People who film indoors for fun want a small camera aircraft that lives in a pocket beside the phone. The ones they own have loose propellers and guards, or are too thick to carry, so they stay at home. We need a foldable pocket quadcopter that opens by hand, flies from the phone over 2.4 GHz Wi-Fi, sends a forward picture, and folds away with nothing removed. It flies in still air over hard floors and carpet.

We are a toy maker with our own injection moulding. Our machines do not fill stiff plastic walls under 0.9 mm, or tapered edges under 0.25 mm. Final assembly is by hand at simple presses, so no one should have to thread wires through holes.

It charges from the 5 V lead that we already pack with other toys.

| Target | Limit |
|---|---|
| Yearly volume | 200,000 |
| Folded size, over everything | 130 × 75 × 12 mm |
| Flying mass | 45 g at most |
| Flight with video | 0.09 h (5.4 min) |
| Electrical rating | 3.7 V, 9 W mean in flight |
| Opening | under 2 s, no finger force over 8 N, no loose parts |
| Upright landing | five times its weight, straight down on one corner |
| Blocked propeller | all motors off within 0.5 s |
| Emergency stop | one control on the aircraft, independent of software |
| Charging plug (given) | 2.0 × 0.6 mm barrel |
| Standards | EN 71-1, EN IEC 62115 |
| Factory cost | 12 euros at most |

# The design

**What 12 mm and 45 g allow**

At 45 g each rotor lifts 11 g (0.11 N) in hover. The landing case is 5 × 0.045 × 9.81 = 2.2 N on one foot.

Propeller diameter sets the power. At a design mass of 36 g, four 42 mm discs need ideally 1.8 W. Ideal power goes inversely with diameter, so 30 mm discs would need 2.5 W. Small motors and blades lose most of what they draw, and video takes 1 W of the 9 W, so I take 42 mm.

Cost rules out flat brushless motors, each of which needs a three-phase driver. A coreless brushed motor, 7 × 20 mm, needs one transistor. It is also 20 mm tall, and that is the folding problem.

**Getting a 20 mm motor into a 12 mm pocket**

| Layout | Result |
|---|---|
| Arms swing in plan, motors stay upright | Motor and shaft alone are 24 mm thick |
| Motors pull off | Loose parts, and contacts for 2.7 A at each corner |
| Motor pods tip inward into the body | Thickness follows the 7 mm can: chosen |

A tipped pod stands its propeller disc on edge. Only a two-bladed propeller, turned along the hinge, then stays low: its 7.0 mm chord fits the 8.0 mm body. The user lines the blades up before folding.

The hinges are skewed by 18°. With square hinges the folded blades would span 2 × (44.8 + 21) = 132 mm, over the limit, and their inner halves would cut into the battery's space. Skewed, they span 117 mm, and the inner halves drop into slots beside the battery.

**A hinge through the motor**

The hinge line crosses the motor axis, so thrust has no lever on it. A through pin would have to pass behind the motor and move it about 3 mm along the pod. The folded blade tips, now 0.5 mm from the centreline, would then cross it and strike the opposite pair. So each pod turns on two short headed pins, and the motor sits between their points.

A torsion spring opens each pod: 0.3 mm wire, four turns, 4.0 mm mean diameter. Its rate is 206,000 × 0.3⁴ / (64 × 4 × 4) = 1.63 N mm/rad. Wound 90° when upright and 180° when folded, it gives 2.6 and 5.1 N mm. A pod with its rotor weighs about 4.2 g and needs under 0.5 N mm. The motor leads take an estimated 1.2 N mm, still to be tested, which is why they have 41 fine strands.

Upright, the foot's shoulders bear on square stops that reach 4.7 mm below the hinge. The rubber foot stands 0.8 mm inward of the hinge, so the ground presses the pod onto its stop.

**One squeeze for four pods**

Each side has a sliding bar with a button in the middle and a hook at each end. A folded pod pushes up on its hook with 5.1 / 12 = 0.4 N. A press of 1.4 mm moves the hooks clear. The return spring has five coils of 0.25 mm wire. Its rate is 81,500 × 0.25⁴ / (8 × 2.45³ × 5) = 0.54 N/mm, which gives 1.2 N at rest and 2.0 N pressed. Stops at x = ±13.2 to ±15.2 mm lie outside the 18 mm button, so a press off centre can still bring both ends home. It takes more force, though: 2 × 15.2 / (15.2 − 9) = 4.9 N at the button's very end. The far hook, 51 mm from the stop, rubs on its pod and, as the pod lifts the bar, the bar rubs under the top plate. That adds up to 2 × 0.5 × 0.4 × 51 / 6.2 = 3.3 N, which makes 8.2 N: too much. The button must be shortened to 16 mm, for (2 × 15.2 + 2 × 0.5 × 0.4 × 51) / 7.2 = 7.1 N. A spring of 5.5 N pressed would take 5.5 × 15.2 / 7.2 = 11.6 N there before friction, over the 8 N allowed. The button lies flush but for its 0.35 mm grips; whether so light a spring keeps it shut in a full pocket is to be tested.

**Rotor drive**

Hover is estimated at 25,000 rpm and 0.4 to 0.46 mN m. On a straight line from 2 mN m at stall to 48,000 rpm, the motor offers 2 × (1 − 25/48) = 0.96 mN m there. Full thrust then comes at 31,000 to 32,100 rpm and is estimated at 36 × (31 / 25)² = 55 g to 36 × (32.1 / 25)² = 59 g, to be tested. The drive is direct.

**Stacking the body**

From the belly up: ribs 0.2, floor 0.9, tape 0.1, cell 4.0, film 0.1, swelling room 0.4, board 0.8, room for components 2.2, top plate 0.9. That makes 9.6 mm. The wings' floor lies 1.4 mm higher than the spine's under the cell; keels as deep as the spine stiffen the cradles.

The 250 mAh cell holds 0.925 Wh. Flight takes 9 × 0.09 = 0.81 Wh. Four stalled motors draw 10.8 A, and the cell gives 12.5 A for 10 s. A shunt per motor lets the controller cut all four after 0.2 s.

The power button is a tongue cut in the top plate, over a switch on the board. It holds the controller in reset, so the motor transistors switch off whatever the software does.

The charging jack opens downward, because the folded blades close behind the tail.

**Pieces and how they are made**

At 200,000 a year every plastic piece earns its own steel mould.

| Piece | Material | Process and what it asks |
|---|---|---|
| Tray | ABS | Moulded; windows under the catches save slides, one slide forms the lens hole; the skewed hinge holes are drilled in a jig; the rim beside the top plate, about 0.6 mm, and the floor under the bars' gate marks, 0.45 mm, are too thin to fill and must be thickened to 0.9 mm |
| Top plate | ABS | Moulded; notches over the snap hooks save slides |
| Pods, two hands | ABS | Moulded, two slides; 9.1 mm across flats keeps 0.9 mm of wall round the bore, also behind the spring's notch, which starts 4.4 mm from the motor's axis; at 4.0 mm it would leave spots of 0.5 mm, which our machines do not fill |
| Latch bars | ABS | Moulded; nothing lies under the hooks |
| Propellers, two hands | PP | Moulded, parted along the blades; 0.25 mm edges |
| Hinge pins | C10C steel | Cold-headed, knurled |
| Hinge and latch springs | Spring steel | Coiled |
| Feet | Rubber | Moulded; the barb strips out |
| Flight board | FR4 | Four layers, all components on top |
| Tapes, film; gap pad; foam | PET; silicone; foam | Die-cut |

Bought: motors with leads and plugs, cell, 640 × 480 camera, Wi-Fi video module, jack, switch, and four 1.2 × 3.5 mm screws.

**Leads that are laid**

The leads have only the pod to pass through. With a slot in the foot alone, the motor's plug would have to be threaded down the bore, so the slot runs on to the top of the sleeve, and the leads slip in sideways. A split sleeve hardly grips, so the motor is also glued in; its hold is to be tested. The motor's cap pinches the leads on a ridge. They rise in a loop, which is the slack for folding, and are laid into a gap of the cradle's end wall that is open at the top.

**Assembly and service**

1. Fit foot, motor with a drop of glue, and spring to each pod, set it in its cradle, and press in both pins.
2. Drop in the latch bars and their springs.
3. Seat camera, jack, cell and video module.
4. Screw down the board and plug in.
5. Snap on the top plate and press on the propellers.

For a new cell the plate prises off and the board is unscrewed. Pods are not meant to come out.

**Check against the brief**

| Target | Verdict |
|---|---|
| 130 × 75 × 12 mm | Met before guards: 117 × 67 × 9.8; about 10.4 thick when the springs lift the pods through the latch's play |
| 45 g | Met before guards and thicker cheeks: 36 g; full mouldings may bring it to 40 g |
| 0.09 h | Missed with these motors: 10.4 W × 0.09 h = 0.93 Wh at 40 g, 12.2 W × 0.09 h = 1.1 Wh at 45 g, and the cell holds 0.925; at 9 W it would need 88% of the cell, to be tested |
| 3.7 V, 9 W | 3.7 V met; 9 W missed with these motors: 8 × 1.11 × √1.11 + 1 = 10.4 W at 40 g, 8 × 1.25 × √1.25 + 1 = 12.2 W at 45 g; to be tested with better ones |
| Opening | Force missed at the button's ends, up to 8.2 N, until the button is shortened; at its centre 2.0 N and up to 4 × 0.5 × 0.4 = 0.8 N of friction; no loose parts; time to be tested |
| Landing, 2.2 N | Pins met: 1.2 N each with the stop's push, 1.2 / (1.4 × 0.7) = 1.2 MPa on the cheek's hole and 1.2 / (1.0 × 1.8) × (4 + 6 × 0.5 / 1.8) = 3.8 MPa at the mouth of the pod's, where ABS yields at about 40 MPa; cradle to be tested |
| Blocked propeller | Set to 0.2 s; to be tested |
| Emergency stop | Met: power button |
| Barrel plug | Met: the jack has a 2.1 mm bore and a 0.5 mm pin |
| Hard floors and carpet | Propellers turn 24 mm above the ground; take-off and landing on carpet to be tested |
| Standards | Missed while the propellers have no guards; the rest to be tested |
| 12 euros | Not costed: bought parts, moulds and labour must be priced before release; served by brushed motors, press and snap fits, and few slides |
| 200,000 a year | Not shown: cycle times must be worked out, above all for drilling 8 × 200,000 = 1.6 million hinge holes |

**What I accept, and what must change**

- The pods have no lock. About 0.1 N sideways at the propeller tips one over, and so can a foot that catches while sliding. It springs back unless it goes all the way to the latch. Nothing keeps fingers off a running propeller, upright or tipped: each needs an attached guard that folds out, within the 12 − 10.4 = 1.6 mm left; a mock-up must show that four fit there and open within the 2 s. Full mouldings may already bring the craft to 40 g, so guards and thicker cheeks have 5 g between them. Motors and propellers must be found that hover 45 g on 8 W, where these take 8 × 1.25 × √1.25 = 11.2 W; whether 12 euros allows them is open. The model that follows has no guards, no shortened buttons, no thickened cheeks, rim or floor under the gate marks, and none of those better motors and propellers, and all of them must be in it before release.
- The cradle's outer cheek is slender, at an estimated 0.4 mm per newton. A drop onto one corner may break it. That would leave a running propeller on one pin, so the cheek, and the wall that joins it to the body, must be thickened until they survive drop tests, at some cost in mass.
- At the 45 g limit, 55 g of thrust leaves only a fifth in hand. Blades as thick as our moulding needs cost some of it; the better motors and propellers must add to it.
- Pins and propellers hold by grip alone, and so does the motor until it is glued, so the mould cores for their bores are ground to size on the first parts.

design.py (build123d, millimetres) builds the pieces and their assembly, and ends with product, the parts list, where each made piece names the folder of its shop programs. Part 1 of 2:

FILE: design.py
"""Folding pocket quadcopter: four coreless motors on sprung pods that fold flat into a moulded tray."""
import functools
import math

from build123d import *


# ---- Layout. The nose points to -x. In a corner, u runs inward along the cradle and v outward along the hinge.
ROTOR_X, ROTOR_Y = 44.8, 27.3
SKEW = 18  # of hinges and cradles
PIVOT_Z = 3.6  # above the tray's underside
FOLD = 90
DRAFT, LEAST_DRAFT, BODY_DRAFT = 0.7, 0.53, 0.85
SHUT_OFF = 3.5  # where steel shuts on steel
LAP = 0.3  # by which a cut runs past, or a rib into, a face

# ---- Tray
WALL, FLOOR, HEIGHT = 1.1, 0.9, 8.0
RIM = 0.7  # the wall's width beside the top plate
SIDE_Y, WAIST_Y = 27.0, 23.6
SHOULDER_X, WAIST_X, SIDE_R, CHEEK_R = 16.0, 24.0, 15.0, 2.5
SLOT_X, SLOT_IN, SLOT_OUT = 16.8, 10.5, 14.6
FLARE_X, FLARE = 23.7, 24
NOSE_X, NOSE_Y, NOSE_DIP, NOSE_R, NOSE_CORNER, TAIL_X, TAIL_R = 43.1, 5.0, 0.9, 14, 1.2, 42.0, 10
NOSE_BEVEL = (0.35, 1.2)
BELLY, BELLY_LEAN = 1.4, 20
COMB_PITCH, COMB_RIB, COMB_H, SPRUE_PAD = 6.0, 0.7, 0.2, 3.0
VENT_X, VENT_Y, VENT = 12.3, 14.0, 3.0  # four square windows in the floor
TIE_X, TIE_W, TIE_T = 30.3, 1.0, 1.1  # a bar across each blade slot
TAB_X, TAB_TOP, TAB_SLIT, TAB_REACH = (26.6, 32.0), 6.2, 0.9, 17.6  # a free tab in each slot's outer wall
LAMP_Y, LAMP_W, LAMP_Z = 12.55, 1.8, 5.0
LENS_Z, LENS_D, LENS_DISH = 3.9, 3.2, 5.2
FENCE_L, FENCE_Y, FENCE_T, END_RIB_Y, END_RIB_TOP = 20.0, 9.35, 1.0, (4.2, 6.8), 2.0  # ribs round the cell; the fences also bear the board
NEST_TOP, NEST_PLAY = 5.0, 0.1  # ribs round camera and jack

# ---- Cradles, in u and v
CHEEK_V, CHEEK_HEEL = 6.1, (0.2, 2.6)
CHEEK_END = -2.0
GUARD_V, GUARD_JOG = 4.7, (3.4, 4.4)
LEDGE_V, STOP_U, STOP_TOP, STOP_END = 3.9, 1.7, 0.3, 4.4  # the upright stop
SADDLE_U, SADDLE_R = 15.0, 4.0
NOTCH_U = (15.4, 19.4, 22.4)  # the folded propeller's outer blade passes here
NOSE_WEB = [(18.2, 2.8), (23.3, 1.5), (22.5, 3.8), (20.6, 4.3)]
KEEL_V, OUTER_KEEL_V, THROAT_U = 5.0, 5.6, (14.3, 16.9)  # keels as deep as the belly carry each cradle to wing, nose and tail
NOSE_KEEL = [(11.0, LEDGE_V), (14.3, 3.1), (17.5, 2.0), (24.6, 0.2), (23.2, 3.7), (20.6, 4.1), (16.5, OUTER_KEEL_V), (11.0, OUTER_KEEL_V)]
TAIL_KEEL = [(11.0, LEDGE_V), (14.3, 3.1), (16.5, 2.6), (26.0, 2.6), (26.0, OUTER_KEEL_V), (11.0, OUTER_KEEL_V)]
GATE_U = (7.4, 14.35)  # open to the top: the motor leads are laid in here, and the pod's lug passes
LEAD_U, LEAD_V = (GATE_U[0], 10.3), -7.4  # window in the floor, where the leads come up

# ---- Hinge pins: a knurled shank in the pod, a journal in the cheek, and a sunk head that ties the cheek to the pod
PIN_D, PIN_GRIP, SHANK_L, PIN_POINT = 1.0, 0.985, 1.8, 0.15
KNURL_D = 1.06  # over the crests, which rolling raises from the shank and which cut into the pod
JOURNAL_D, PIN_RUN, HEAD_D, HEAD_RIM, HEAD_PLAY = 1.4, 1.5, 2.0, 0.15, 0.1
SINK_D, SINK_ANGLE = 2.1, 90  # the head makes the cheek's hole larger

# ---- Top plate and its snaps, which are measured inward from the wall
PLATE_T, PLATE_GAP = 0.9, 0.1
PLATE_Z = HEIGHT - PLATE_T
EAVE_V, EAVE_U, EAVE_BACK = -4.75, 9.0, -6.7
TONGUE_R, TONGUE_NECK, TONGUE_ROOT, SLIT = 5.3, 5.4, 7.5, 0.6
PIP_D, PIP_GAP = 1.4, 0.25  # over the switch
PRESS_STOP_Y, OVERTRAVEL = 4.3, 0.2  # two pegs land on the board once the switch has closed
SNAP_L, BARB = 2.8, 0.4
SNAP_Z, SNAP_PLAY, BARB_H, BARB_SLOPE = 2.75, 0.05, 2.4, 35  # the catch slopes, so that the plate can be prised off
HOOK_L, LEG_IN, LEG_T, LEG_END = 2.1, 0.5, 0.9, 1.75
SIDE_SNAP_TURN, SLOT_SNAP_X, SPINE_SNAP_X = 9, 22.4, 33.4
CORNER_SNAP_X = 33.8

# ---- Pod; heights from the hinge line
POD_AF, POD_TOP, POD_LOW, POD_STEP_U = 9.1, 17.8, 13.7, -1.3
FOOT_V, FOOT_BACK = 6.0, -1.7
FOOT_Z, FOOT_SLOPE, FOOT_HEEL = (-4.7, 1.8), 1.0, (2.2, 2.2)
LUG_Z, LUG_V, LUG_T = (10.3, 12.6), 5.95, 1.2
MOTOR_Z, SEAT_L, SEAT_FIT, CRUSH_R, CRUSH_FIT = -2.3, 3.0, 0.04, 0.3, 0.09
WELL_D, FOOT_FLOOR = 6.2, 1.05  # room for the leads
WINDOW_U, WINDOW_W, WINDOW_TOP = 2.5, 1.8, POD_LOW + LAP  # open to the top, so that the leads slip in sideways
PINCH_U, PINCH = 1.8, 0.05  # the motor's cap squeezes the leads on a ridge before the slot
ARBOR_D, ARBOR_V = 3.3, 4.4  # keeps 0.9 of wall between spring and motor
PAD_U, PAD_D, PAD_H, STEM_D, STEM_BARB = 0.8, 2.4, 1.0, 1.4, 1.9  # rubber feet, where the ground turns the pod onto its stop

# ---- Springs, of wire to EN 10270-1 DH
COIL_WIRE, COIL_R, COIL_TURNS, COIL_PITCH, COIL_PRELOAD = 0.3, 2.0, 4, 0.305, 90  # 2.6 N mm upright, 5.1 folded
COIL_LEGS = (3.2, 2.2)  # on the cradle, on the pod
COIL_PARK = 0.3  # until the pod is fitted, the cradle's leg lies this much lower, on the foot, and the spring stays wound
RETURN_D, RETURN_WIRE, RETURN_COILS, RETURN_L, RETURN_FREE = 2.7, 0.25, 5, 3.8, 6.1  # 1.2 N at rest, 2.0 pressed

# ---- Latch bar
BUTTON_L, BUTTON_T, BUTTON_GAP, TRAVEL = 18.0, 1.3, 0.2, 1.4
SEAT_Y = SIDE_Y - BUTTON_T - RETURN_L  # of the return spring
GRIP_N, GRIP_PITCH, GRIP_W, GRIP_H, GRIP_Z = 9, 1.2, 0.7, 0.35, 1.8
BAR_Z, BAR_T, BAR_TOP = FLOOR + 0.05, 1.5, PLATE_Z - 0.15
BAY_X, BAY_Y = 5.0, 21.7  # the bar's guide
BAR_STOP_X = (13.2, 15.2)  # stops beyond the button's ends, so that a press off centre frees both pods
REST_X, REST_Y = (19.2, 20.6), 23.3  # the bar rests on ribs far apart, so that a touch off centre doesn't cock it
ARM_IN = [(15.6, BAY_Y), (18.0, 19.6, 3), (24.0, 18.8, 6), (27.0, 17.7, 6)]
ARM_OUT = [(33.5, 20.3, 2), (25.5, 20.6, 6), (REST_X[1] + LAP, REST_Y), (REST_X[0] - LAP, REST_Y), (16.6, 23.9), (12.9, 24.4)]
FLANGE_X = 12.4
HOOK_U, HOOK_V, HOOK_H, POST_U, POST_V = (11.9, 13.0), -5.15, 2.0, (10.8, 12.7), (-7.75, -6.6)
HOOK_Z = PIVOT_Z + LUG_T / 2 + 0.2
VESTIGE_Y, VESTIGE = 24.9, (1.6, 0.45)  # the bar's gate mark runs in a groove of the floor

# ---- Motor 7 x 20 and propeller
MOTOR_D, MOTOR_L, SHAFT_D, SHAFT_OUT = 7.0, 20.0, 1.0, 4.0
VOLTS, MOTOR_RPM, STALL_A = 3.7, 48000, 2.7
CAN_T, CAP_T, TUBE_D, BUSH_D, BUSH_L, MAGNET_D, MAGNET_Z = 0.35, 0.6, 2.4, 1.9, 1.5, 5.0, (4.6, 18.2)
WINDING_D, WINDING_Z, COMMUTATOR_D = (5.3, 6.0), (3.4, 19.0), 1.6
HUB_D, HUB_H, HUB_Z, HUB_BORE, HUB_R, HUB_VENT = 3.9, 4.2, 18.1, 0.97, 0.6, 0.6
HUB_SEAT = MOTOR_Z + MOTOR_L + SHAFT_OUT - HUB_Z  # the shaft's end stops on a step in the bore
BLADE_EDGE, BLADE_CAMBER = 0.25, 0.05
BLADE_CHORD = [(0, 0), (0.12, 0.75), (0.35, 1), (0.62, 0.96), (0.87, 0.72), (1, 0)]  # share of the chord, and of the thickness there
BLADE = [
    (1.0, 1.15, 3.2, -1.15, 0.65, 1.1),
    (3.0, 1.7, 3.3, -1.8, 0.7, 1.0),
    (6.0, 2.5, 3.35, -2.6, 0.85, 0.85),
    (10.0, 3.3, 3.25, -3.2, 1.0, 0.8),
    (14.0, 3.65, 3.1, -3.35, 1.3, 0.78),
    (17.0, 3.45, 3.05, -3.0, 1.85, 0.75),
    (19.0, 2.8, 3.05, -2.35, 2.35, 0.75),
    (20.3, 1.8, 3.05, -1.5, 2.7, 0.72),
    (21.0, 0.6, 3.05, -0.45, 2.95, 0.45),
]

# ---- Limits of the moulded bores that grip pins, motor and shaft; their cores are ground to suit, and the motor is glued in as well
GRIP_BAND, SEAT_BAND, HUB_BAND = (-0.03, 0.03), (-0.05, 0.035), (-0.05, 0.01)

# ---- Electrics
TAPE_T, FILM_T = 0.1, 0.1
CELL_L, CELL_W, CELL_T, CELL_PLAY = 48.0, 18.0, 4.0, 0.4
CELL_GUARD = (2.0, 14.0, 3.4)  # its protection circuit, folded onto the end
CELL_Z = FLOOR - BELLY + TAPE_T
BOARD_L, BOARD_W, BOARD_T, BOARD_Z, BOARD_R = 30.8, 41.0, 0.8, 4.1, 1.5  # the cell may swell by a tenth beneath it
BOARD_TOP = BOARD_Z + BOARD_T
SCREW_X, SCREW_Y, SCREW_HOLE, SCREW_PILOT, BOSS_D = 13.1, 18.1, 1.6, 0.9, 3.0
SCREW_D, SCREW_L, SCREW_HEAD = 1.2, 3.5, (2.3, 1.0)
SWITCH, SWITCH_KEY, SWITCH_TRAVEL = (3.0, 2.5, 1.2), (1.5, 0.4), 0.15  # B3U-1000P
VIDEO, VIDEO_Y, RADIO = (22.4, 9.6, 0.8), 15.3, (7.0, 7.0, 0.9)
GAP_PAD = (7.0, 7.0, 1.6)  # leads the radio chip's heat into the board's copper; squeezed by an eighth
ANTENNA = [(4, 0.2, 1.0), (12, 0.1, 1.5), (17.5, 2.5, 2.4), (32, 3.3, 2.5)]  # a quarter wave of wire
CAMERA_W, CAMERA_T, BARREL_D, BARREL_L, CAMERA_X = 6.0, 2.2, 3.8, 2.2, -41.25
JACK, JACK_NOSE, JACK_X, JACK_HOLE = (3.6, 3.6, 5.0), (3.0, 0.9), 37.2, 3.2  # for a 2.0 x 0.6 barrel plug; it opens downward, clear of the folded blades
FOAM, BAROMETER = (5.0, 5.0, 2.0), (-11.0, -5.5)  # the sensor squeezes the foam by over a third
MOTOR_PLUG, CELL_PLUG, CHARGE_PLUG, VIDEO_PLUG = (7.4, 17.2), (10.6, 0.0), (0.6, -8.3), (0.0, 15.4)
PLUG_PITCH, PLUG_Z, CELL_PLUG_PITCH = 1.2, BOARD_TOP + 0.7, 2.0  # Molex Pico-EZmate, JST ACH and Molex Pico-Lock
BOARD_NOTCH = (6.0, 2.0)  # the video leads go down here
FLEX_NOTCH, FLEX_NOTCH_Y = (3.4, 6.0), 7.5  # and the camera's flex here, so that it never lies between cell and board
LEAD_D, MOTOR_LEAD_D, CELL_LEAD_D, FLEX_T = 0.5, 0.6, 0.9, 0.15
MOTOR_LEAD_L, LOOP_H, LOOP_R = 52, 5.5, 2.2  # the motor's leads, and their arch in the cradle

LIFT = PAD_H - FOOT_Z[0] - PIVOT_Z  # of the tray's underside above the ground
SIN, COS = math.sin(math.radians(SKEW)), math.cos(math.radians(SKEW))
CORNER = Pos(ROTOR_X, ROTOR_Y) * Rot(Z=270 - SKEW)  # the rear right cradle: x is u, y is v
BASE = (Align.CENTER, Align.CENTER, Align.MIN)


def tan(degrees):
    return math.tan(math.radians(degrees))


def xy(u, v):
    """A place in the rear right cradle, in the tray's x and y."""
    return ROTOR_X - u * SIN + v * COS, ROTOR_Y - u * COS - v * SIN


def u_at(y, v):
    return (ROTOR_Y - y - v * SIN) / COS


def flare_y(x):
    return SLOT_IN - (x - FLARE_X) * tan(FLARE)


def flipped(points, sx=1, sy=1):
    return [(sx * p[0], sy * p[1], *p[2:]) for p in (points if sx * sy > 0 else points[::-1])]


def inset(points, by):
    """An anticlockwise outline of corners (x, y, radius), moved inward."""
    moved = []
    for before, here, after in zip([points[-1], *points], points, [*points[1:], points[0]]):
        a, b = (Vector(q[0] - p[0], q[1] - p[1]).normalized() for p, q in ((before, here), (here, after)))
        shift = Vector(-a.Y - b.Y, a.X + b.X) * (by / (1 + a.dot(b)))
        radius = here[2] - math.copysign(by, a.cross(b).Z) if here[2:] and here[2] else 0
        moved.append((here[0] + shift.X, here[1] + shift.Y, radius if radius > 0.15 else 0))
    return moved


def outline(points):
    """The face inside corners (x, y) or (x, y, radius)."""
    with BuildSketch(mode=Mode.PRIVATE) as sketch:
        Polygon(*[p[:2] for p in points], align=None)
        for x, y, radius in (p for p in points if p[2:] and p[2]):
            fillet(sketch.vertices().sort_by_distance((x, y))[0], radius)
    return sketch.face()


def prism(points, z0, z1, lean=DRAFT):
    """An outline drawn from z0 to z1; it narrows on the way by lean degrees."""
    solid = Solid.extrude(Pos(Z=z0) * outline(points), (0, 0, z1 - z0))
    sides = [f for f in solid.faces() if abs(f.normal_at().Z) < 0.5]
    return solid.draft(sides, Plane((0, 0, z0), z_dir=(0, 0, z1 - z0)), lean) if lean else solid


def block(xs, ys, z0, z1, lean=DRAFT):
    (x0, x1), (y0, y1) = sorted(xs), sorted(ys)
    return prism([(x0, y0), (x1, y0), (x1, y1), (x0, y1)], z0, z1, lean)


def side_prism(points, y0, y1):
    """A profile in x and z, drawn from y0 to y1."""
    return Solid.extrude(Plane.XZ.offset(-y0) * outline(points), (0, y1 - y0, 0))


def cone(d, z0, z1, lean=DRAFT):
    return Solid.make_cone(d / 2, d / 2 - abs(z1 - z0) * tan(lean), abs(z1 - z0), Plane((0, 0, z0), z_dir=(0, 0, z1 - z0)))


def both_sides(*solids):
    return [*solids, *(s.mirror(Plane.XZ) for s in solids)]


def four_corners(*solids):
    return both_sides(*solids, *(s.mirror(Plane.YZ) for s in solids))


# ---- Outlines of the body
def spine_outline():
    """The right half of tail and nose: the tail from its tip to the flare's start, the nose from the flare's start to its tip."""
    tail = [(TAIL_X, flare_y(TAIL_X)), (FLARE_X, SLOT_IN)]
    nose = [(-FLARE_X, SLOT_IN), (-FLARE_X - (SLOT_IN - NOSE_Y) / tan(FLARE), NOSE_Y), (-NOSE_X, NOSE_Y, NOSE_CORNER)]
    return tail, nose


def closed(half):
    return [*half, (NOSE_DIP - NOSE_X, 0, NOSE_R), *flipped(half, sy=-1)]


def body_outline(cheeks=False):
    inner, outer = -CHEEK_V, -CHEEK_V - WALL
    corner = [xy(CHEEK_END, inner), xy(CHEEK_END, outer), (*xy(u_at(WAIST_Y, outer), outer), CHEEK_R)] if cheeks else [xy(u_at(WAIST_Y, inner), inner)]
    wing = [(SLOT_X, SLOT_IN), (SLOT_X, SLOT_OUT), xy(u_at(SLOT_OUT, inner), inner), *corner, (WAIST_X, WAIST_Y, SIDE_R), (SHOULDER_X, SIDE_Y, SIDE_R)]
    tail, nose = spine_outline()
    return closed([*tail, *wing, *flipped(wing, sx=-1), *nose])


def belly_outline():
    tail, nose = spine_outline()
    return closed([*tail, *nose])


def belly_hollow():
    return prism(inset(belly_outline(), WALL + 0.1), FLOOR + 0.1, FLOOR - BELLY, 2)


def snap_places():
    """One corner's four of the 16 snaps: each on the wall's inner face, with its y pointing inward."""
    bend = math.atan2(SIDE_Y - WAIST_Y, WAIST_X - SHOULDER_X)
    side = Pos(SHOULDER_X - SIDE_R * math.tan(bend / 2), SIDE_Y - SIDE_R) * Rot(Z=180 - SIDE_SNAP_TURN) * Pos(Y=WALL - SIDE_R)
    spine = Pos(SPINE_SNAP_X, flare_y(SPINE_SNAP_X)) * Rot(Z=180 - FLARE) * Pos(Y=WALL)
    return [side, Pos(CORNER_SNAP_X, WAIST_Y - WALL) * Rot(Z=180), Pos(SLOT_SNAP_X, SLOT_OUT + WALL), spine]


def at_snaps(solid):
    return four_corners(*(place * solid for place in snap_places()))


def tapered(low, high):
    """A block between two level rectangles (half length, y0, y1, z)."""
    return Solid.make_loft([Wire.make_polygon([(-x, y0, z), (x, y0, z), (x, y1, z), (-x, y1, z)]) for x, y0, y1, z in (low, high)], ruled=True)


def tray_windows():
    """Cuts from below: windows that free the barbs and slope their catches, and the heels of the cheeks."""
    below, reach = -BELLY - 1, 2 * BARB
    top = SNAP_Z + reach * tan(BARB_SLOPE)
    rise, half = (top - below) * tan(SHUT_OFF), SNAP_L / 2
    under_barb = tapered((half + rise, -0.12, reach + rise, below), (half, -0.06, reach, top)).split(Plane((0, 0, SNAP_Z), z_dir=(0, tan(BARB_SLOPE), -1)))
    slope = (CHEEK_HEEL[0] - CHEEK_END) / CHEEK_HEEL[1]
    heel = tapered((WALL / 2 + 2 * LAP, CHEEK_END - 1, CHEEK_HEEL[0] + LAP * slope, -LAP), (WALL / 2 + LAP, CHEEK_END - 0.7, CHEEK_END - LAP * slope, CHEEK_HEEL[1] + LAP))
    heels = [CORNER * Pos(Y=side * (CHEEK_V + WALL / 2)) * Rot(Z=-90) * heel for side in (1, -1)]
    return at_snaps(under_barb) + four_corners(*heels)


def sink_floor():
    """Where the countersink meets the hole, along the hinge."""
    return CHEEK_V + WALL - PIVOT_Z * tan(DRAFT) - (SINK_D - PIN_RUN) / 2 / tan(SINK_ANGLE / 2)


def hinge_axes():
    """Both cheeks of every cradle: from the hinge's middle, z runs out through the cheek."""
    return [Plane((sx * ROTOR_X, sy * ROTOR_Y, PIVOT_Z), z_dir=(side * sx * COS, -side * sy * SIN, 0)) for sx in (1, -1) for sy in (1, -1) for side in (1, -1)]


def hinge_hole():
    mouth, end = SINK_D / 2 + 0.1, CHEEK_V + WALL + LAP
    return turned((0, CHEEK_V - LAP), (PIN_RUN / 2, CHEEK_V - LAP), (PIN_RUN / 2, sink_floor()), (mouth, sink_floor() + (mouth - PIN_RUN / 2) / tan(SINK_ANGLE / 2)), (mouth, end), (0, end))


def lens_hole():
    face = NOSE_X - NOSE_DIP + 0.25
    with BuildPart(mode=Mode.PRIVATE) as hole:
        with BuildSketch():
            Polygon((-face + 1.4, 0), (-face + 1.4, LENS_D / 2), (-face + 0.45, LENS_D / 2), (-face - 0.1, LENS_DISH / 2), (-face - 3, LENS_DISH / 2 + 0.2), (-face - 3, 0), align=None)
        revolve(axis=Axis.X)
    return Pos(Z=LENS_Z) * hole.solid()


def honeycomb():
    """Low ribs under the belly, in three rows along the cell and one on to nose and tail, round a pad for the sprue."""
    row = COMB_PITCH * math.sqrt(3) / 2
    cells = [(k * COMB_PITCH, 0) for k in range(-5, 6)] + [((k + 0.5) * COMB_PITCH, side * row) for k in range(-4, 4) for side in (1, -1)]
    with BuildSketch(Plane.XY.offset(-BELLY), mode=Mode.PRIVATE) as comb:
        with Locations(*cells):
            RegularPolygon((COMB_PITCH + COMB_RIB) / 2, 6, major_radius=False, rotation=30)
            RegularPolygon((COMB_PITCH - COMB_RIB) / 2, 6, major_radius=False, rotation=30, mode=Mode.SUBTRACT)
        Circle(SPRUE_PAD / 2)
    return [Solid.extrude(face, (0, 0, -COMB_H)) for face in comb.sketch.faces()]


def cradle():
    """What all four cradles share: outer cheek and guard wall, saddle, floor ledges and the upright stops."""
    beside, guard, saddle_u = POD_AF / 2 + 0.2, GUARD_V + WALL, (SADDLE_U, SADDLE_U + WALL)
    seat, cheek, middle = PIVOT_Z - MOTOR_D / 2, CHEEK_V + LAP, SADDLE_U + WALL / 2
    sole, pad = PIVOT_Z + FOOT_Z[0], PIVOT_Z - COIL_R - COIL_WIRE / 2
    with BuildPart(mode=Mode.PRIVATE) as part:
        add(block(saddle_u, (-cheek, guard - LAP), 0, HEIGHT - LAP))
        with BuildSketch(Plane.YZ.offset(SADDLE_U - LAP)):
            add(outline([(LAP / 6 - GUARD_V, seat, SADDLE_R), (GUARD_V - LAP / 6, seat, SADDLE_R), (GUARD_V + LAP / 2, HEIGHT + 1), (-GUARD_V - LAP / 2, HEIGHT + 1)]))
        extrude(amount=WALL + 2 * LAP, mode=Mode.SUBTRACT)
        add(prism([(CHEEK_END, CHEEK_V), (GUARD_JOG[0], CHEEK_V), (GUARD_JOG[1], GUARD_V), (NOTCH_U[1], GUARD_V), (NOTCH_U[1], guard),
                   (GUARD_JOG[1] + 0.57, guard), (GUARD_JOG[0] + 0.57, CHEEK_V + WALL), (CHEEK_END, CHEEK_V + WALL)], 0, HEIGHT))
        add(side_prism([(NOTCH_U[0], HEIGHT), (NOTCH_U[1] - LAP, FLOOR), (NOTCH_U[2], FLOOR), (NOTCH_U[2], HEIGHT + 1), (NOTCH_U[0], HEIGHT + 1)], 0, guard + 1), mode=Mode.SUBTRACT)
        edge = [(STOP_U, cheek), (STOP_U, beside), (GUARD_JOG[0] - beside + LEDGE_V, beside), (GUARD_JOG[0], LEDGE_V), (middle, LEDGE_V)]
        add(prism([*edge, (middle, guard - LAP), (GUARD_JOG[1], guard - LAP), (GUARD_JOG[0], cheek)], 0, FLOOR, 0))
        add(prism(flipped([*edge, (middle, CHEEK_V), (SADDLE_U - WALL, cheek)], sy=-1), 0, FLOOR, 0))
        # The ledges' deep, square ends are the pod's upright stop; the outer one also bears the spring's leg.
        stop = [(STOP_U, LEDGE_V), (STOP_END + WALL, LEDGE_V), (STOP_END + WALL, KEEL_V), (GUARD_JOG[0], cheek), (STOP_U, cheek)]
        add(both_sides(prism(stop, sole, STOP_TOP, 0), block((STOP_U, GUARD_JOG[0]), (beside, cheek), STOP_TOP, pad, 0)))
        # Both keels run on to the saddle's throat, the inner one under the motor leads.
        add([block((GUARD_JOG[0], THROAT_U[0]), (LEDGE_V, OUTER_KEEL_V), sole, 0, 0), block((STOP_END, middle), (-KEEL_V, -LEDGE_V), sole, 0, 0)])
        add(prism([(THROAT_U[0], KEEL_V), (THROAT_U[0], -LEDGE_V), (THROAT_U[0] - 2, -KEEL_V), (THROAT_U[0] - 2, -cheek), (SADDLE_U + WALL, -cheek), (THROAT_U[1], -LEDGE_V), (THROAT_U[1], KEEL_V)], -BELLY, 0, 0))
    return CORNER * part.part


def tail_wall():
    """Runs on from both rear guard walls, low under the blades and full height across the tail."""
    def across(v):
        return [(*xy(u_at(0, v), v), TAIL_R), xy(NOTCH_U[1] - 0.5, v)]
    half = [*across(GUARD_V + WALL), *across(GUARD_V)[::-1]]
    wall = prism([*half, *flipped(half[1:3], sy=-1)], 0, HEIGHT)
    notch = side_prism([(NOTCH_U[1] - 1, FLOOR), (NOTCH_U[2], FLOOR), (NOTCH_U[2] + HEIGHT * tan(1), HEIGHT + 1), (NOTCH_U[1] - 1, HEIGHT + 1)], GUARD_V - 1, GUARD_V + 2)
    return wall.cut(*both_sides(CORNER * notch))


def low_bars():
    """Tie the cradles to nose and tail, and the wings to the spine."""
    start, guard = SADDLE_U + WALL / 2, GUARD_V + WALL - 0.1
    nose = [xy(*p) for p in ((start, LEDGE_V), *NOSE_WEB, (NOTCH_U[1], guard), (start, guard))]
    tail = block((start, u_at(flare_y(TAIL_X - 1), GUARD_V)), (LEDGE_V - 2 * LAP, GUARD_V + LAP), 0, FLOOR, 0)
    tie = block((TIE_X - TIE_W / 2, TIE_X + TIE_W / 2), (flare_y(TIE_X) - WALL + LAP, SLOT_OUT + WALL), -TIE_T, 0, 0)
    nose_keel, tail_keel = (prism(flipped([xy(*p) for p in keel], sx=sx), -BELLY, 0, 0) for keel, sx in ((NOSE_KEEL, -1), (TAIL_KEEL, 1)))
    return [*both_sides(prism(flipped(nose, sx=-1), 0, FLOOR, 0), CORNER * tail, nose_keel, tail_keel), *four_corners(tie)]


def wall_openings():
    """For the buttons and their gate marks, the pods' lugs and leads, the plate's eaves, the free tabs, the lamps, the air and the jack."""
    top, button, behind = HEIGHT + 1, BUTTON_L / 2 + BUTTON_GAP, -CHEEK_V - WALL - LAP
    gate = [(GATE_U[0], behind), (u_at(SLOT_OUT + WALL + 0.1, behind), behind), (GATE_U[1], -CHEEK_V - LAP), (GATE_U[1], LAP - CHEEK_V), (GATE_U[0], LAP - CHEEK_V)]
    lead_way = block(LEAD_U, (LEAD_V, LAP - LEDGE_V), 0, FLOOR, 0)
    through = (SLOT_OUT - LAP, SLOT_OUT + WALL + LAP)
    slits = [(x, x + way * TAB_SLIT) for x, way in zip(TAB_X, (1, -1))]
    return [*both_sides(block((-button, button), (SIDE_Y - WALL - LAP, SIDE_Y + LAP), FLOOR, top, -DRAFT)),
            *both_sides(block((-VESTIGE[0] / 2, VESTIGE[0] / 2), (VESTIGE_Y - TRAVEL - VESTIGE[0] / 2, VESTIGE_Y + VESTIGE[0] / 2), FLOOR - VESTIGE[1], FLOOR + LAP, 0)),
            *four_corners(CORNER * prism(gate, FLOOR, top, -DRAFT), CORNER * lead_way, prism(eave(PLATE_GAP), PLATE_Z, top, 0),
                          block((TAB_X[0] + LAP, TAB_X[1] - LAP), through, TAB_TOP, top, 0),
                          *(block(xs, through, FLOOR, top, -DRAFT) for xs in slits),
                          *(block(xs, (SLOT_OUT + WALL + 2 * LAP, TAB_REACH), -LAP, FLOOR + LAP, 0) for xs in slits),
                          block((SLOT_X - WALL - LAP, SLOT_X + LAP), (LAMP_Y - LAMP_W / 2, LAMP_Y + LAMP_W / 2), LAMP_Z, top, -DRAFT),
                          Pos(VENT_X, VENT_Y, -LAP) * Solid.extrude(outline([(sx * VENT / 2, sy * VENT / 2, 2 * LAP) for sx, sy in ((1, 1), (-1, 1), (-1, -1), (1, -1))]), (0, 0, FLOOR + 2 * LAP))),
            Pos(JACK_X) * cone(JACK_HOLE, -BELLY - LAP, FLOOR - BELLY + LAP / 3, -DRAFT)]


def inner_ribs():
    """Spring seats, which also guide the latch bars, and the bars' rests and stops; board bosses; nests for cell, camera and jack."""
    low, seat, deck = FLOOR - BELLY, (SEAT_Y - WALL, SEAT_Y), BAR_Z + BAR_T
    camera, wall = CAMERA_X + BARREL_L + CAMERA_T, NOSE_Y - WALL + LAP
    under_camera, jack = (camera - CAMERA_T / 2 - WALL / 2, camera - CAMERA_T / 2 + WALL / 2), JACK[0] / 2 + NEST_PLAY
    boss = cone(BOSS_D, FLOOR, BOARD_Z) - cone(SCREW_PILOT + 0.04, BOARD_Z, FLOOR)
    cell_ends = (-CELL_L / 2 - CELL_PLAY, CELL_L / 2 + CELL_GUARD[0] + CELL_PLAY)
    return [*both_sides(block((BUTTON_GAP - BAY_X, BAY_X - BUTTON_GAP), seat, FLOOR, deck, 0),
                        block((-RETURN_D, RETURN_D), seat, deck, deck + RETURN_D + LAP),
                        block((-FENCE_L / 2, FENCE_L / 2), (FENCE_Y, FENCE_Y + FENCE_T), FLOOR, BOARD_Z, LEAST_DRAFT),
                        *(block((x, x + math.copysign(FENCE_T, x)), END_RIB_Y, low, END_RIB_TOP) for x in cell_ends),
                        block(under_camera, (CAMERA_W / 2 + NEST_PLAY, wall), low, NEST_TOP),
                        block((camera + NEST_PLAY, camera + NEST_PLAY + WALL), (CAMERA_W / 2 - 1, wall), low, NEST_TOP),
                        block((JACK_X - WALL, JACK_X), (jack, flare_y(JACK_X) - WALL + LAP), low, NEST_TOP / 2)),
            *(block((JACK_X + side * jack, JACK_X + side * (jack + FENCE_T)), (-WALL / 2, WALL / 2), low, NEST_TOP / 2) for side in (1, -1)),
            *four_corners(Pos(SCREW_X, SCREW_Y) * boss,
                          block(BAR_STOP_X, (SCREW_Y + SCREW_D - LAP, BAY_Y - TRAVEL), FLOOR, deck, 0),
                          block(REST_X, (REST_Y, WAIST_Y + WALL), FLOOR, deck, 0)),
            block(under_camera, (-wall, wall), low, LENS_Z - CAMERA_W / 2, 0)]


def eave(gap=0.0):
    """Where the top plate runs over a cradle's end wall."""
    y = WAIST_Y - RIM - PLATE_GAP
    back = -CHEEK_V - WALL - 0.3
    gate = u_at(SLOT_OUT + RIM + PLATE_GAP, EAVE_BACK)
    points = [(u_at(y, back), back), (u_at(SLOT_OUT + RIM + PLATE_GAP, back), back), (gate, EAVE_BACK), (EAVE_U, EAVE_BACK), (EAVE_U, EAVE_V), (u_at(y, EAVE_V), EAVE_V)]
    return inset([xy(*p) for p in points], -gap)


@functools.cache
def make_tray(drilled=True):
    crest = SNAP_Z + BARB * tan(BARB_SLOPE) + LAP
    barb = Solid.extrude(Plane.YZ.offset(0.1 - SNAP_L / 2) * outline([(-LAP, SNAP_Z - LAP), (BARB, SNAP_Z - LAP), (BARB, crest), (-LAP, crest + BARB_H)]), (SNAP_L - 0.2, 0, 0))
    with BuildPart() as tray:
        add(prism(body_outline(cheeks=True), 0, HEIGHT, BODY_DRAFT))
        brow = [e for e in tray.edges().group_by(Axis.Z)[-1] if e.center().X < NOSE_CORNER - NOSE_X and abs(e.center().Y) < NOSE_Y]
        chamfer(brow, *NOSE_BEVEL, reference=tray.faces().sort_by(Axis.Z)[-1])
        add([prism(belly_outline(), 0, -BELLY, BELLY_LEAN), tail_wall(), *low_bars()])
        # The room, the belly's hollow and the rebate for the top plate
        add([prism(inset(body_outline(), WALL), FLOOR, HEIGHT + 1, -BODY_DRAFT), belly_hollow(), prism(inset(body_outline(), RIM), PLATE_Z, HEIGHT + 1, 0)], mode=Mode.SUBTRACT)
        add([*four_corners(cradle()), *at_snaps(barb), *inner_ribs()])
        add([*wall_openings(), *tray_windows(), *(axis * hinge_hole() for axis in hinge_axes() if drilled), lens_hole()], mode=Mode.SUBTRACT)
        add(honeycomb())
    return tray.part


def plate_windows():
    """Notches over the snap hooks, and the slit round the power tongue."""
    high, half = HEIGHT + 0.5 - SNAP_Z, SNAP_L / 2
    notch = tapered((half - high * tan(SHUT_OFF), RIM - WALL - LAP, LEG_IN - high * tan(DRAFT), SNAP_Z - SNAP_PLAY), (half, RIM - WALL - 2 * LAP, LEG_IN, HEIGHT + 0.5))
    with BuildSketch(Plane.XY.offset(PLATE_Z), mode=Mode.PRIVATE) as slit:
        for radius, neck, length, mode in ((TONGUE_R + SLIT, TONGUE_NECK + 2 * SLIT, TONGUE_ROOT, Mode.ADD), (TONGUE_R, TONGUE_NECK, TONGUE_ROOT + 1, Mode.SUBTRACT)):
            Circle(radius, mode=mode)
            Rectangle(length, neck, align=(Align.MIN, Align.CENTER), mode=mode)
    return at_snaps(notch), Solid.extrude(slit.sketch.face(), (0, 0, PLATE_T))


@functools.cache
def make_top_plate():
    notches, slit = plate_windows()
    half, catch, key = SNAP_L / 2 + 0.1, SNAP_Z - SNAP_PLAY, BOARD_TOP + SWITCH[2] + SWITCH_KEY[1]
    leg = tapered((half, LEG_IN - 0.1, LEG_IN + LEG_T, PLATE_Z), (half - 0.05, LEG_IN - 0.1, LEG_IN + LEG_T - 0.05, LEG_END))
    hook = outline([(PLATE_GAP, catch), (PLATE_GAP, catch - LAP), (LEG_IN - 0.1, LEG_END), (LEG_IN, LEG_END), (LEG_IN, catch)])
    lamp_lid = block((SLOT_X - WALL, SLOT_X - 0.1), (LAMP_Y - LAMP_W / 2 + 0.05, LAMP_Y + LAMP_W / 2 - 0.05), PLATE_Z, HEIGHT, 0)
    with BuildPart() as plate:
        add([prism(inset(body_outline(), RIM + PLATE_GAP), PLATE_Z, HEIGHT, 0), *four_corners(prism(eave(), PLATE_Z, HEIGHT, 0), lamp_lid)])
        # Snap legs with their hooks
        add(at_snaps(leg + Solid.extrude(Plane.YZ.offset(-HOOK_L / 2) * hook, (HOOK_L, 0, 0))))
        add([*notches, slit], mode=Mode.SUBTRACT)
        # A pip over the switch, the tongue's two stops, and keepers over latch springs, camera and jack
        add([cone(PIP_D, PLATE_Z, key + PIP_GAP, 5),
             *both_sides(Pos(Y=PRESS_STOP_Y) * cone(PIP_D, PLATE_Z, BOARD_TOP + PIP_GAP + SWITCH_TRAVEL + OVERTRAVEL, 3),
                         block((-WALL / 2, WALL / 2), (SEAT_Y + 0.15, SEAT_Y + RETURN_L - TRAVEL - 0.15), PLATE_Z, BAR_Z + BAR_T + RETURN_D + 0.15)),
             block((CAMERA_X + BARREL_L + LAP, CAMERA_X + BARREL_L + CAMERA_T - LAP), (-CAMERA_W / 3, CAMERA_W / 3), PLATE_Z, LENS_Z + CAMERA_W / 2 + NEST_PLAY, 0),
             block((JACK_X - JACK[0] / 2, JACK_X + JACK[0] / 2), (-FENCE_T / 2, FENCE_T / 2), PLATE_Z, FLOOR - BELLY + JACK[2] + NEST_PLAY)])
    return plate.part


@functools.cache
def make_latch_bar():
    """The right-hand bar, where it lies in the tray."""
    back, deck = SIDE_Y - WALL, BAR_Z + BAR_T
    post = [xy(u, v) for u, v in ((POST_U[1], POST_V[0]), (POST_U[1], POST_V[1]), (POST_U[0], POST_V[1]), (POST_U[0], POST_V[0]))]
    arm = [(BAY_X, SEAT_Y + TRAVEL), (BAY_X, BAY_Y), *ARM_IN, *post[:3], *ARM_OUT, (FLANGE_X, back), (BUTTON_L / 2 - LAP, back), (BUTTON_L / 2 - LAP, back + LAP)]
    # The hook is flat beneath, and has a steep ramp for the lug above.
    hook = side_prism([(HOOK_U[0], HOOK_Z), (HOOK_U[1], HOOK_Z), (HOOK_U[1], HOOK_Z + HOOK_H), (HOOK_U[1] - LAP, HOOK_Z + HOOK_H), (HOOK_U[0], HOOK_Z + 0.4)], POST_V[1] - 0.5, HOOK_V)
    end = prism(post, deck, BAR_TOP) + CORNER * hook
    grip = block((-GRIP_W / 2, GRIP_W / 2), (SIDE_Y - LAP, SIDE_Y + GRIP_H), GRIP_Z, BAR_TOP)
    spring_cheek = block((-WALL / 2, WALL / 2), (back - RETURN_L / 2, back + LAP), deck, deck + RETURN_D - LAP)
    with BuildPart() as bar:
        add(prism([*arm, *flipped(arm, sx=-1)], BAR_Z, deck, 0))
        add(block((-BUTTON_L / 2, BUTTON_L / 2), (SIDE_Y - BUTTON_T, SIDE_Y), BAR_Z, BAR_TOP, LEAST_DRAFT))
        with GridLocations(GRIP_PITCH, 0, GRIP_N, 1):
            add(grip)
        with GridLocations(RETURN_D + WALL + 0.2, 0, 2, 1):
            add(spring_cheek)
        add([end, end.mirror(Plane.YZ)])
    return bar.part


def octagon(u, v, cut):
    return [(u, cut - v), (u, v - cut), (u - cut, v), (cut - u, v), (-u, v - cut), (-u, cut - v), (cut - u, -v), (u - cut, -v)]


def drafted_side(points, reach):
    """A profile in x and z, drawn to both sides with draft."""
    half = Rot(X=90) * prism(points, 0, reach)
    return half + half.mirror(Plane.XZ)


def foot_side(wall=0.0):
    """The foot seen along the hinge: its heel is cut away, so that it swings clear."""
    bottom, (heel_u, heel_z), wide = FOOT_Z[0], FOOT_HEEL, POD_AF / 2 + 1
    return inset([(-wide, bottom), (POD_AF / 2 - heel_u, bottom), (wide, bottom + heel_z * (heel_u + 1) / heel_u), (wide, POD_TOP + 1), (-wide, POD_TOP + 1)], wall)


def pod_bore():
    """Well for the leads, a straight seat that grips the can, and a drafted bore above it, with four straight crush ribs that have a lead-in."""
    seat, top = MOTOR_Z + SEAT_L, POD_TOP + 3
    rib = turned((0, MOTOR_Z), (CRUSH_R, MOTOR_Z), (CRUSH_R, POD_LOW - 1.5), (CRUSH_R / 3, POD_LOW - 0.5), (0, POD_LOW - 0.5))
    with BuildPart(mode=Mode.PRIVATE) as bore:
        with Locations((0, 0, FOOT_Z[0])):
            Cylinder(WELL_D / 2, MOTOR_Z - FOOT_Z[0], align=BASE)
        add(side_prism(foot_side(FOOT_FLOOR), -FOOT_V, FOOT_V), mode=Mode.INTERSECT)
        add(block((PINCH_U, WELL_D), (-WELL_D, WELL_D), FOOT_Z[0], MOTOR_Z - MOTOR_LEAD_D + PINCH, 0), mode=Mode.SUBTRACT)
        add(turned((0, MOTOR_Z), ((MOTOR_D - SEAT_FIT) / 2, MOTOR_Z), ((MOTOR_D - SEAT_FIT) / 2, seat),
                   ((MOTOR_D - SEAT_FIT) / 2 + (top - seat) * tan(LEAST_DRAFT), top), (0, top)))
        with PolarLocations((MOTOR_D - CRUSH_FIT) / 2 + CRUSH_R, 4, 45):
            add(rib, mode=Mode.SUBTRACT)
        with Locations((PAD_U, 0, FOOT_Z[0] - LAP)):
            Cylinder(STEM_D / 2, FOOT_FLOOR + 2 * LAP, align=BASE)
    return bore.part


def pod_window(reach=POD_AF):
    """The slot that the leads leave by."""
    return side_prism([(WINDOW_U, FOOT_Z[0] - 1), (reach, FOOT_Z[0] - 1), (reach, WINDOW_TOP), (WINDOW_U, WINDOW_TOP)], -WINDOW_W / 2, WINDOW_W / 2)


@functools.cache
def make_pod_a():
    """Origin on the hinge line; it folds toward +x, and its lug is on the body's side, -y."""
    half, wide, reach = POD_AF / 2, POD_AF / 2 + 1, COIL_R + COIL_WIRE / 2
    facet, bottom = half * tan(22.5), FOOT_Z[0] - 1
    sleeve_side = [(-wide, bottom), (wide, bottom), (wide, POD_LOW), (POD_STEP_U, POD_LOW), (POD_STEP_U, POD_TOP), (-wide, POD_TOP)]

    def hip(v, back, z):
        return Wire.make_polygon([(u, way * y, z) for way in (1, -1) for u, y in ((-half, v - half - back), (back, v), (STOP_U, v))[::way]])

    with BuildPart() as pod:
        add(prism(octagon(half, half, half - facet), bottom, POD_TOP + 1, 0) & drafted_side(sleeve_side, wide))
        # The foot spreads to the cheeks, and slopes back into the sleeve.
        add(Solid.make_loft([hip(FOOT_V, FOOT_BACK, bottom), hip(FOOT_V, FOOT_BACK, FOOT_Z[1]), hip(half, -facet, FOOT_Z[1] + FOOT_SLOPE)], ruled=True))
        add(drafted_side(foot_side(), FOOT_V + 1), mode=Mode.INTERSECT)
        add(block((-LUG_T / 2, LUG_T / 2), (-LUG_V, LAP - half), *LUG_Z, 0))
        # Shoulders that meet the upright stop
        add(both_sides(block((STOP_U, wide), (LEDGE_V - 0.2, wide), bottom, MOTOR_Z, 0)), mode=Mode.SUBTRACT)
        # Notch and arbor for the spring: a seat for the pod's leg, and a lower one on which the other leg is parked
        room = reach + COIL_PARK
        add(side_prism([(-room, -reach), (-COIL_R / 2, -reach), (-COIL_R / 2 + COIL_PARK, -room), (wide, -room), (wide, room), (-room + 1, room), (-room, room - 1)], ARBOR_V, wide + 1), mode=Mode.SUBTRACT)
        with BuildSketch(Plane.XZ.offset(-ARBOR_V)):
            Circle(ARBOR_D / 2)
        extrude(amount=ARBOR_V - FOOT_V)
        add([pod_bore(), pod_window()], mode=Mode.SUBTRACT)
        for turn in (90, -90):
            add(Rot(X=turn) * turned((0, 0), (PIN_GRIP / 2, 0), (PIN_GRIP / 2, FOOT_V - 0.1), (PIN_GRIP / 2 + 0.07, FOOT_V), (0, FOOT_V)), mode=Mode.SUBTRACT)
    return pod.part


def other_hand(part):
    with BuildPart() as twin:
        add(part)
        mirror(about=Plane.XZ, mode=Mode.REPLACE)
    return twin.part


def make_pod_b():
    return other_hand(make_pod_a())


def blade_line(row, lift=0.0):
    """Points across a blade, from leading to trailing edge: on its camber line, or its upper (1) or lower (-1) face."""
    r, y0, z0, y1, z1, thick = row
    return [Vector(r, y0 + (y1 - y0) * t, z0 + (z1 - z0) * t + 4 * t * (1 - t) * BLADE_CAMBER * (y0 - y1) + lift * (BLADE_EDGE + full * (thick - BLADE_EDGE)) / 2) for t, full in BLADE_CHORD]


def blade_section(row):
    upper, lower = blade_line(row, 1), blade_line(row, -1)
    shares = [t for t, _ in BLADE_CHORD]
    return Wire([Edge.make_spline(upper, parameters=shares), Edge.make_line(upper[-1], lower[-1]), Edge.make_spline(lower, parameters=shares), Edge.make_line(lower[0], upper[0])])


@functools.cache
def make_propeller_b():
    """Turns anticlockwise, seen from above."""
    blade = Solid.make_loft([blade_section(row) for row in BLADE])
    with BuildPart() as propeller:
        Cylinder(HUB_D / 2, HUB_H, align=BASE, rotation=(0, 0, 90))
        fillet(propeller.edges().sort_by(Axis.Z)[-1], HUB_R)
        add([blade, blade.rotate(Axis.Z, 180)])
        Cylinder(HUB_BORE / 2, HUB_SEAT, align=BASE, mode=Mode.SUBTRACT)
        Cylinder(HUB_VENT / 2, HUB_H, align=BASE, mode=Mode.SUBTRACT)
        Cone(HUB_BORE / 2 + LAP, HUB_BORE / 2, LAP, align=BASE, mode=Mode.SUBTRACT)
    return propeller.part


def make_propeller_a():
    """Turns clockwise, seen from above."""
    return other_hand(make_propeller_b())


def turned(*profile):
    """A profile of (radius, z) about the z axis."""
    with BuildPart() as part:
        with BuildSketch(Plane.XZ):
            Polygon(*profile, align=None)
        revolve(axis=Axis.Z)
    return part.part


def tube(bore, d, z0, z1):
    return turned((bore / 2, z0), (d / 2, z0), (d / 2, z1), (bore / 2, z1))


def pin_profile(shank=KNURL_D):
    """From the point. The journal's shoulder stops on the pod, which keeps the point off the motor and leaves the head its play."""
    rise = lambda d: SHANK_L + sink_floor() + HEAD_PLAY - FOOT_V + (d - PIN_RUN) / 2 / tan(SINK_ANGLE / 2)
    return [(0, 0), (PIN_D / 2 - PIN_POINT, 0), (shank / 2, 2 * PIN_POINT), (shank / 2, SHANK_L), (JOURNAL_D / 2, SHANK_L),
            (JOURNAL_D / 2, rise(JOURNAL_D)), (HEAD_D / 2, rise(HEAD_D)), (HEAD_D / 2, rise(HEAD_D) + HEAD_RIM), (0, rise(HEAD_D) + HEAD_RIM)]


def make_hinge_pin():
    return turned(*pin_profile())

def make_rubber_foot():
    with BuildPart() as foot:
        with BuildSketch(Plane.XZ) as half:
            Polygon((0, -PAD_H), (PAD_D / 2 - 0.1, -PAD_H), (PAD_D / 2, 0), (STEM_D / 2, 0), (STEM_D / 2, FOOT_FLOOR), (STEM_BARB / 2, FOOT_FLOOR), (STEM_D / 2 - 0.2, FOOT_FLOOR + 0.8), (0, FOOT_FLOOR + 0.8), align=None)
            fillet(half.vertices().group_by(Axis.Y)[0].sort_by(Axis.X)[-1], 0.5)
        revolve(axis=Axis.Z)
    return foot.part


def coil_ends():
    """Tips of the hinge spring's legs, in the pod's coordinates: on the cradle's pad, and in the pod's notch."""
    near = ARBOR_V + COIL_WIRE / 2 + 0.02
    return Vector(COIL_LEGS[0], near + COIL_TURNS * COIL_PITCH, -COIL_R), Vector(-COIL_LEGS[1], near, -COIL_R)


@functools.cache
def make_hinge_spring_a():
    on_cradle, on_pod = coil_ends()
    with BuildPart() as spring:
        for k in range(round(COIL_TURNS * 4)):
            a, b, c = (Pos(Y=on_cradle.Y - COIL_PITCH * (k + t) / 4) * Rot(Y=90 * (k + t)) * Pos(Z=-COIL_R) for t in (0, 0.5, 1))
            with BuildLine() as quarter:
                Spline(a.position, b.position, c.position, tangents=(-a.x_axis.direction, -c.x_axis.direction))
            with BuildSketch(Plane(a.position, z_dir=-a.x_axis.direction)):
                Circle(COIL_WIRE / 2)
            sweep(path=quarter.line)
        for tip, way, length in ((on_cradle, (-1, 0, 0), COIL_LEGS[0]), (on_pod, (1, 0, 0), COIL_LEGS[1])):
            with BuildSketch(Plane(tip, z_dir=way)):
                Circle(COIL_WIRE / 2)
            extrude(amount=length)
    return spring.part


def make_hinge_spring_b():
    return other_hand(make_hinge_spring_a())


def make_latch_spring():
    return tube(RETURN_D - 2 * RETURN_WIRE, RETURN_D, 0, RETURN_L)


# ---- Bought: the motor's parts stand on its rear face
def make_motor_can():
    r = MOTOR_D / 2
    return turned((r - CAN_T, CAP_T), (r, CAP_T), (r, MOTOR_L - 0.25), (r - 0.25, MOTOR_L), (BUSH_D / 2, MOTOR_L), (BUSH_D / 2, MAGNET_Z[0]),
                  (TUBE_D / 2, MAGNET_Z[0]), (TUBE_D / 2, MOTOR_L - CAN_T), (r - CAN_T, MOTOR_L - CAN_T))


def make_motor_magnet():
    return tube(TUBE_D, MAGNET_D, *MAGNET_Z)


def make_motor_bush():
    return tube(SHAFT_D + 0.04, BUSH_D, 0, BUSH_L)


def make_motor_cap():
    """With its two brushes, which lie along the commutator."""
    r, rim = MOTOR_D / 2 - 0.05, WINDING_Z[0] - 0.6
    with BuildPart() as cap:
        add(turned((0, 0), (r, 0), (r, CAP_T), (MOTOR_D / 2 - CAN_T, CAP_T), (MOTOR_D / 2 - CAN_T, rim), (MAGNET_D / 2, rim), (MAGNET_D / 2, CAP_T), (0, CAP_T)))
        for side in (1, -1):
            add(block((-side * 0.6, side * 2.6), (side * (COMMUTATOR_D / 2 + 0.01), side * (COMMUTATOR_D / 2 + 0.11)), 1.6, 2.3, 0))
    return cap.part


def make_motor_shaft():
    """With commutator and coil carrier."""
    r, end = SHAFT_D / 2, MOTOR_L + SHAFT_OUT
    return turned((0, CAP_T + 0.03), (r, CAP_T + 0.03), (r, 1.2), (COMMUTATOR_D / 2, 1.2), (COMMUTATOR_D / 2, WINDING_Z[0]), (WINDING_D[0] / 2, WINDING_Z[0]),
                  (WINDING_D[0] / 2, MAGNET_Z[0] - 0.4), (BUSH_D / 2, MAGNET_Z[0] - 0.4), (BUSH_D / 2, MAGNET_Z[0] - 0.05), (r, MAGNET_Z[0] - 0.05), (r, end - 0.15), (r - 0.15, end), (0, end))


def make_motor_coil():
    return tube(*WINDING_D, *WINDING_Z)


def sheet(length, width, thick, radius=0.5):
    with BuildPart() as part:
        with BuildSketch():
            RectangleRounded(length, width, radius)
        extrude(amount=thick)
    return part.part


def make_cell():
    with BuildPart() as cell:
        with BuildSketch():
            RectangleRounded(CELL_L, CELL_W, 1.5)
        extrude(amount=CELL_T)
        fillet(cell.edges().filter_by(Plane.XY), 0.9)
        with Locations((CELL_L / 2 - 1, 0, CELL_T / 2)):
            Box(CELL_GUARD[0] + 1, *CELL_GUARD[1:], align=(Align.MIN, Align.CENTER, Align.CENTER))
    return cell.part


def make_cell_tape():
    return sheet(CELL_L - 8, CELL_W - 4, TAPE_T, 1)


def make_cell_insulator():
    return sheet(BOARD_L + 2, CELL_W - 2, FILM_T, 1)


def make_video_tape():
    return sheet(VIDEO[0] - 4, VIDEO[1] - 2, TAPE_T, 1)


def make_gap_pad():
    return sheet(*GAP_PAD)


def make_barometer_foam():
    return sheet(*FOAM)


def make_flight_board():
    with BuildPart() as board:
        with BuildSketch():
            RectangleRounded(BOARD_L, BOARD_W, BOARD_R)
            with GridLocations(2 * SCREW_X, 2 * SCREW_Y, 2, 2):
                Circle(SCREW_HOLE / 2, mode=Mode.SUBTRACT)
            with Locations((VIDEO_PLUG[0], BOARD_W / 2)):
                RectangleRounded(BOARD_NOTCH[0], 2 * BOARD_NOTCH[1], BOARD_NOTCH[1] / 2, mode=Mode.SUBTRACT)
            with Locations((-BOARD_L / 2, FLEX_NOTCH_Y)):
                RectangleRounded(2 * FLEX_NOTCH[0], FLEX_NOTCH[1], BOARD_NOTCH[1] / 2, mode=Mode.SUBTRACT)
        extrude(amount=BOARD_T)
    return board.part


def make_video_module():
    """Its board, with radio chip, flash memory, crystal, the socket for the camera's flex, and the antenna."""
    with BuildPart() as module:
        Box(*VIDEO, align=BASE)
        for x, y, size in ((0, 0, RADIO), (7, -2, (4, 3, 0.8)), (7, 2.2, (3.2, 2.5, 0.7)), (-8.5, -2.6, (5, 3.2, 1.0))):
            with Locations((x, y, VIDEO[2])):
                Box(*size, align=BASE)
        with BuildLine() as wire:
            Spline(*ANTENNA, tangents=((1, 0, 0), (1, 0, 0)))
        with BuildSketch(Plane(ANTENNA[0], z_dir=(1, 0, 0))):
            Circle(LEAD_D / 2)
        sweep(path=wire.line)
    return module.part


def make_camera():
    """Looks along -x; the origin is at the front of the barrel."""
    with BuildPart() as camera:
        with BuildSketch(Plane.YZ):
            Circle(BARREL_D / 2)
        extrude(amount=BARREL_L)
        with BuildSketch(Plane.YZ.offset(BARREL_L)):
            Rectangle(CAMERA_W, CAMERA_W)
        extrude(amount=CAMERA_T)
        with Locations(Plane.YZ):
            Cone(1.1, 0.5, 0.4, align=BASE, mode=Mode.SUBTRACT)
    return camera.part


def make_charging_jack():
    """Opens downward; the origin is at the root of its nose, which reaches through the belly."""
    with BuildPart() as jack:
        Box(*JACK, align=BASE)
        with BuildSketch():
            Circle(JACK_NOSE[0] / 2)
        extrude(amount=-JACK_NOSE[1])
        with BuildSketch(Plane.XY.offset(-JACK_NOSE[1])):
            Circle(1.05)
            Circle(0.25, mode=Mode.SUBTRACT)
        extrude(amount=JACK[2] - 0.5, mode=Mode.SUBTRACT)
    return jack.part


def make_switch_body():
    with BuildPart() as body:
        Box(*SWITCH, align=BASE)
        with Locations((0, 0, SWITCH[2] - 0.4 - SWITCH_TRAVEL)):
            Cylinder(SWITCH_KEY[0] / 2 + 0.03, 1, align=BASE, mode=Mode.SUBTRACT)
    return body.part


def make_switch_key():
    with BuildPart() as key:
        Cylinder(SWITCH_KEY[0] / 2, SWITCH_KEY[1] + 0.4, align=BASE)
    return key.part


def make_board_screw():
    r, (head, high) = SCREW_D / 2, SCREW_HEAD
    with BuildPart() as screw:
        add(turned((0, -SCREW_L), (0.1, -SCREW_L), (r, 0.8 * SCREW_D - SCREW_L), (r, 0), (head / 2, 0), (head / 2, 0.58), (0.75, high), (0, high)))
        with Locations((0, 0, high)):
            for turn in (0, 90):
                Box(SCREW_D, 0.3, high, rotation=(0, 0, turn), mode=Mode.SUBTRACT)
    return screw.part


if __name__ == "__main__":
    TRAY = Pos(Z=LIFT)
    # Hand A turns clockwise, hand B anticlockwise.
    CORNERS = {"front left": (-1, -1), "rear right": (1, 1), "front right": (-1, 1), "rear left": (1, -1)}
    HINGES = [TRAY * Pos(sx * ROTOR_X, sy * ROTOR_Y, PIVOT_Z) * Rot(Z=math.degrees(math.atan2(-sy * COS, -sx * SIN))) for sx, sy in CORNERS.values()]
    MOTORS = [place * Pos(Z=MOTOR_Z) for place in HINGES]
    HUBS = [place * Pos(Z=HUB_Z) * Rot(Z=90) for place in HINGES]
    SIDES = [TRAY * Rot(Z=180), TRAY]
    RETURN_AT = Pos(0, SEAT_Y, BAR_Z + BAR_T + RETURN_D / 2) * Rot(X=-90)
    pod_a, pod_b, propeller_a, propeller_b = make_pod_a(), make_pod_b(), make_propeller_a(), make_propeller_b()
    spring_a, spring_b, pin, foot = make_hinge_spring_a(), make_hinge_spring_b(), make_hinge_pin(), make_rubber_foot()
    can, magnet, bush, cap, shaft, coil = make_motor_can(), make_motor_magnet(), make_motor_bush(), make_motor_cap(), make_motor_shaft(), make_motor_coil()
    bar, latch_spring, screw = make_latch_bar(), make_latch_spring(), make_board_screw()
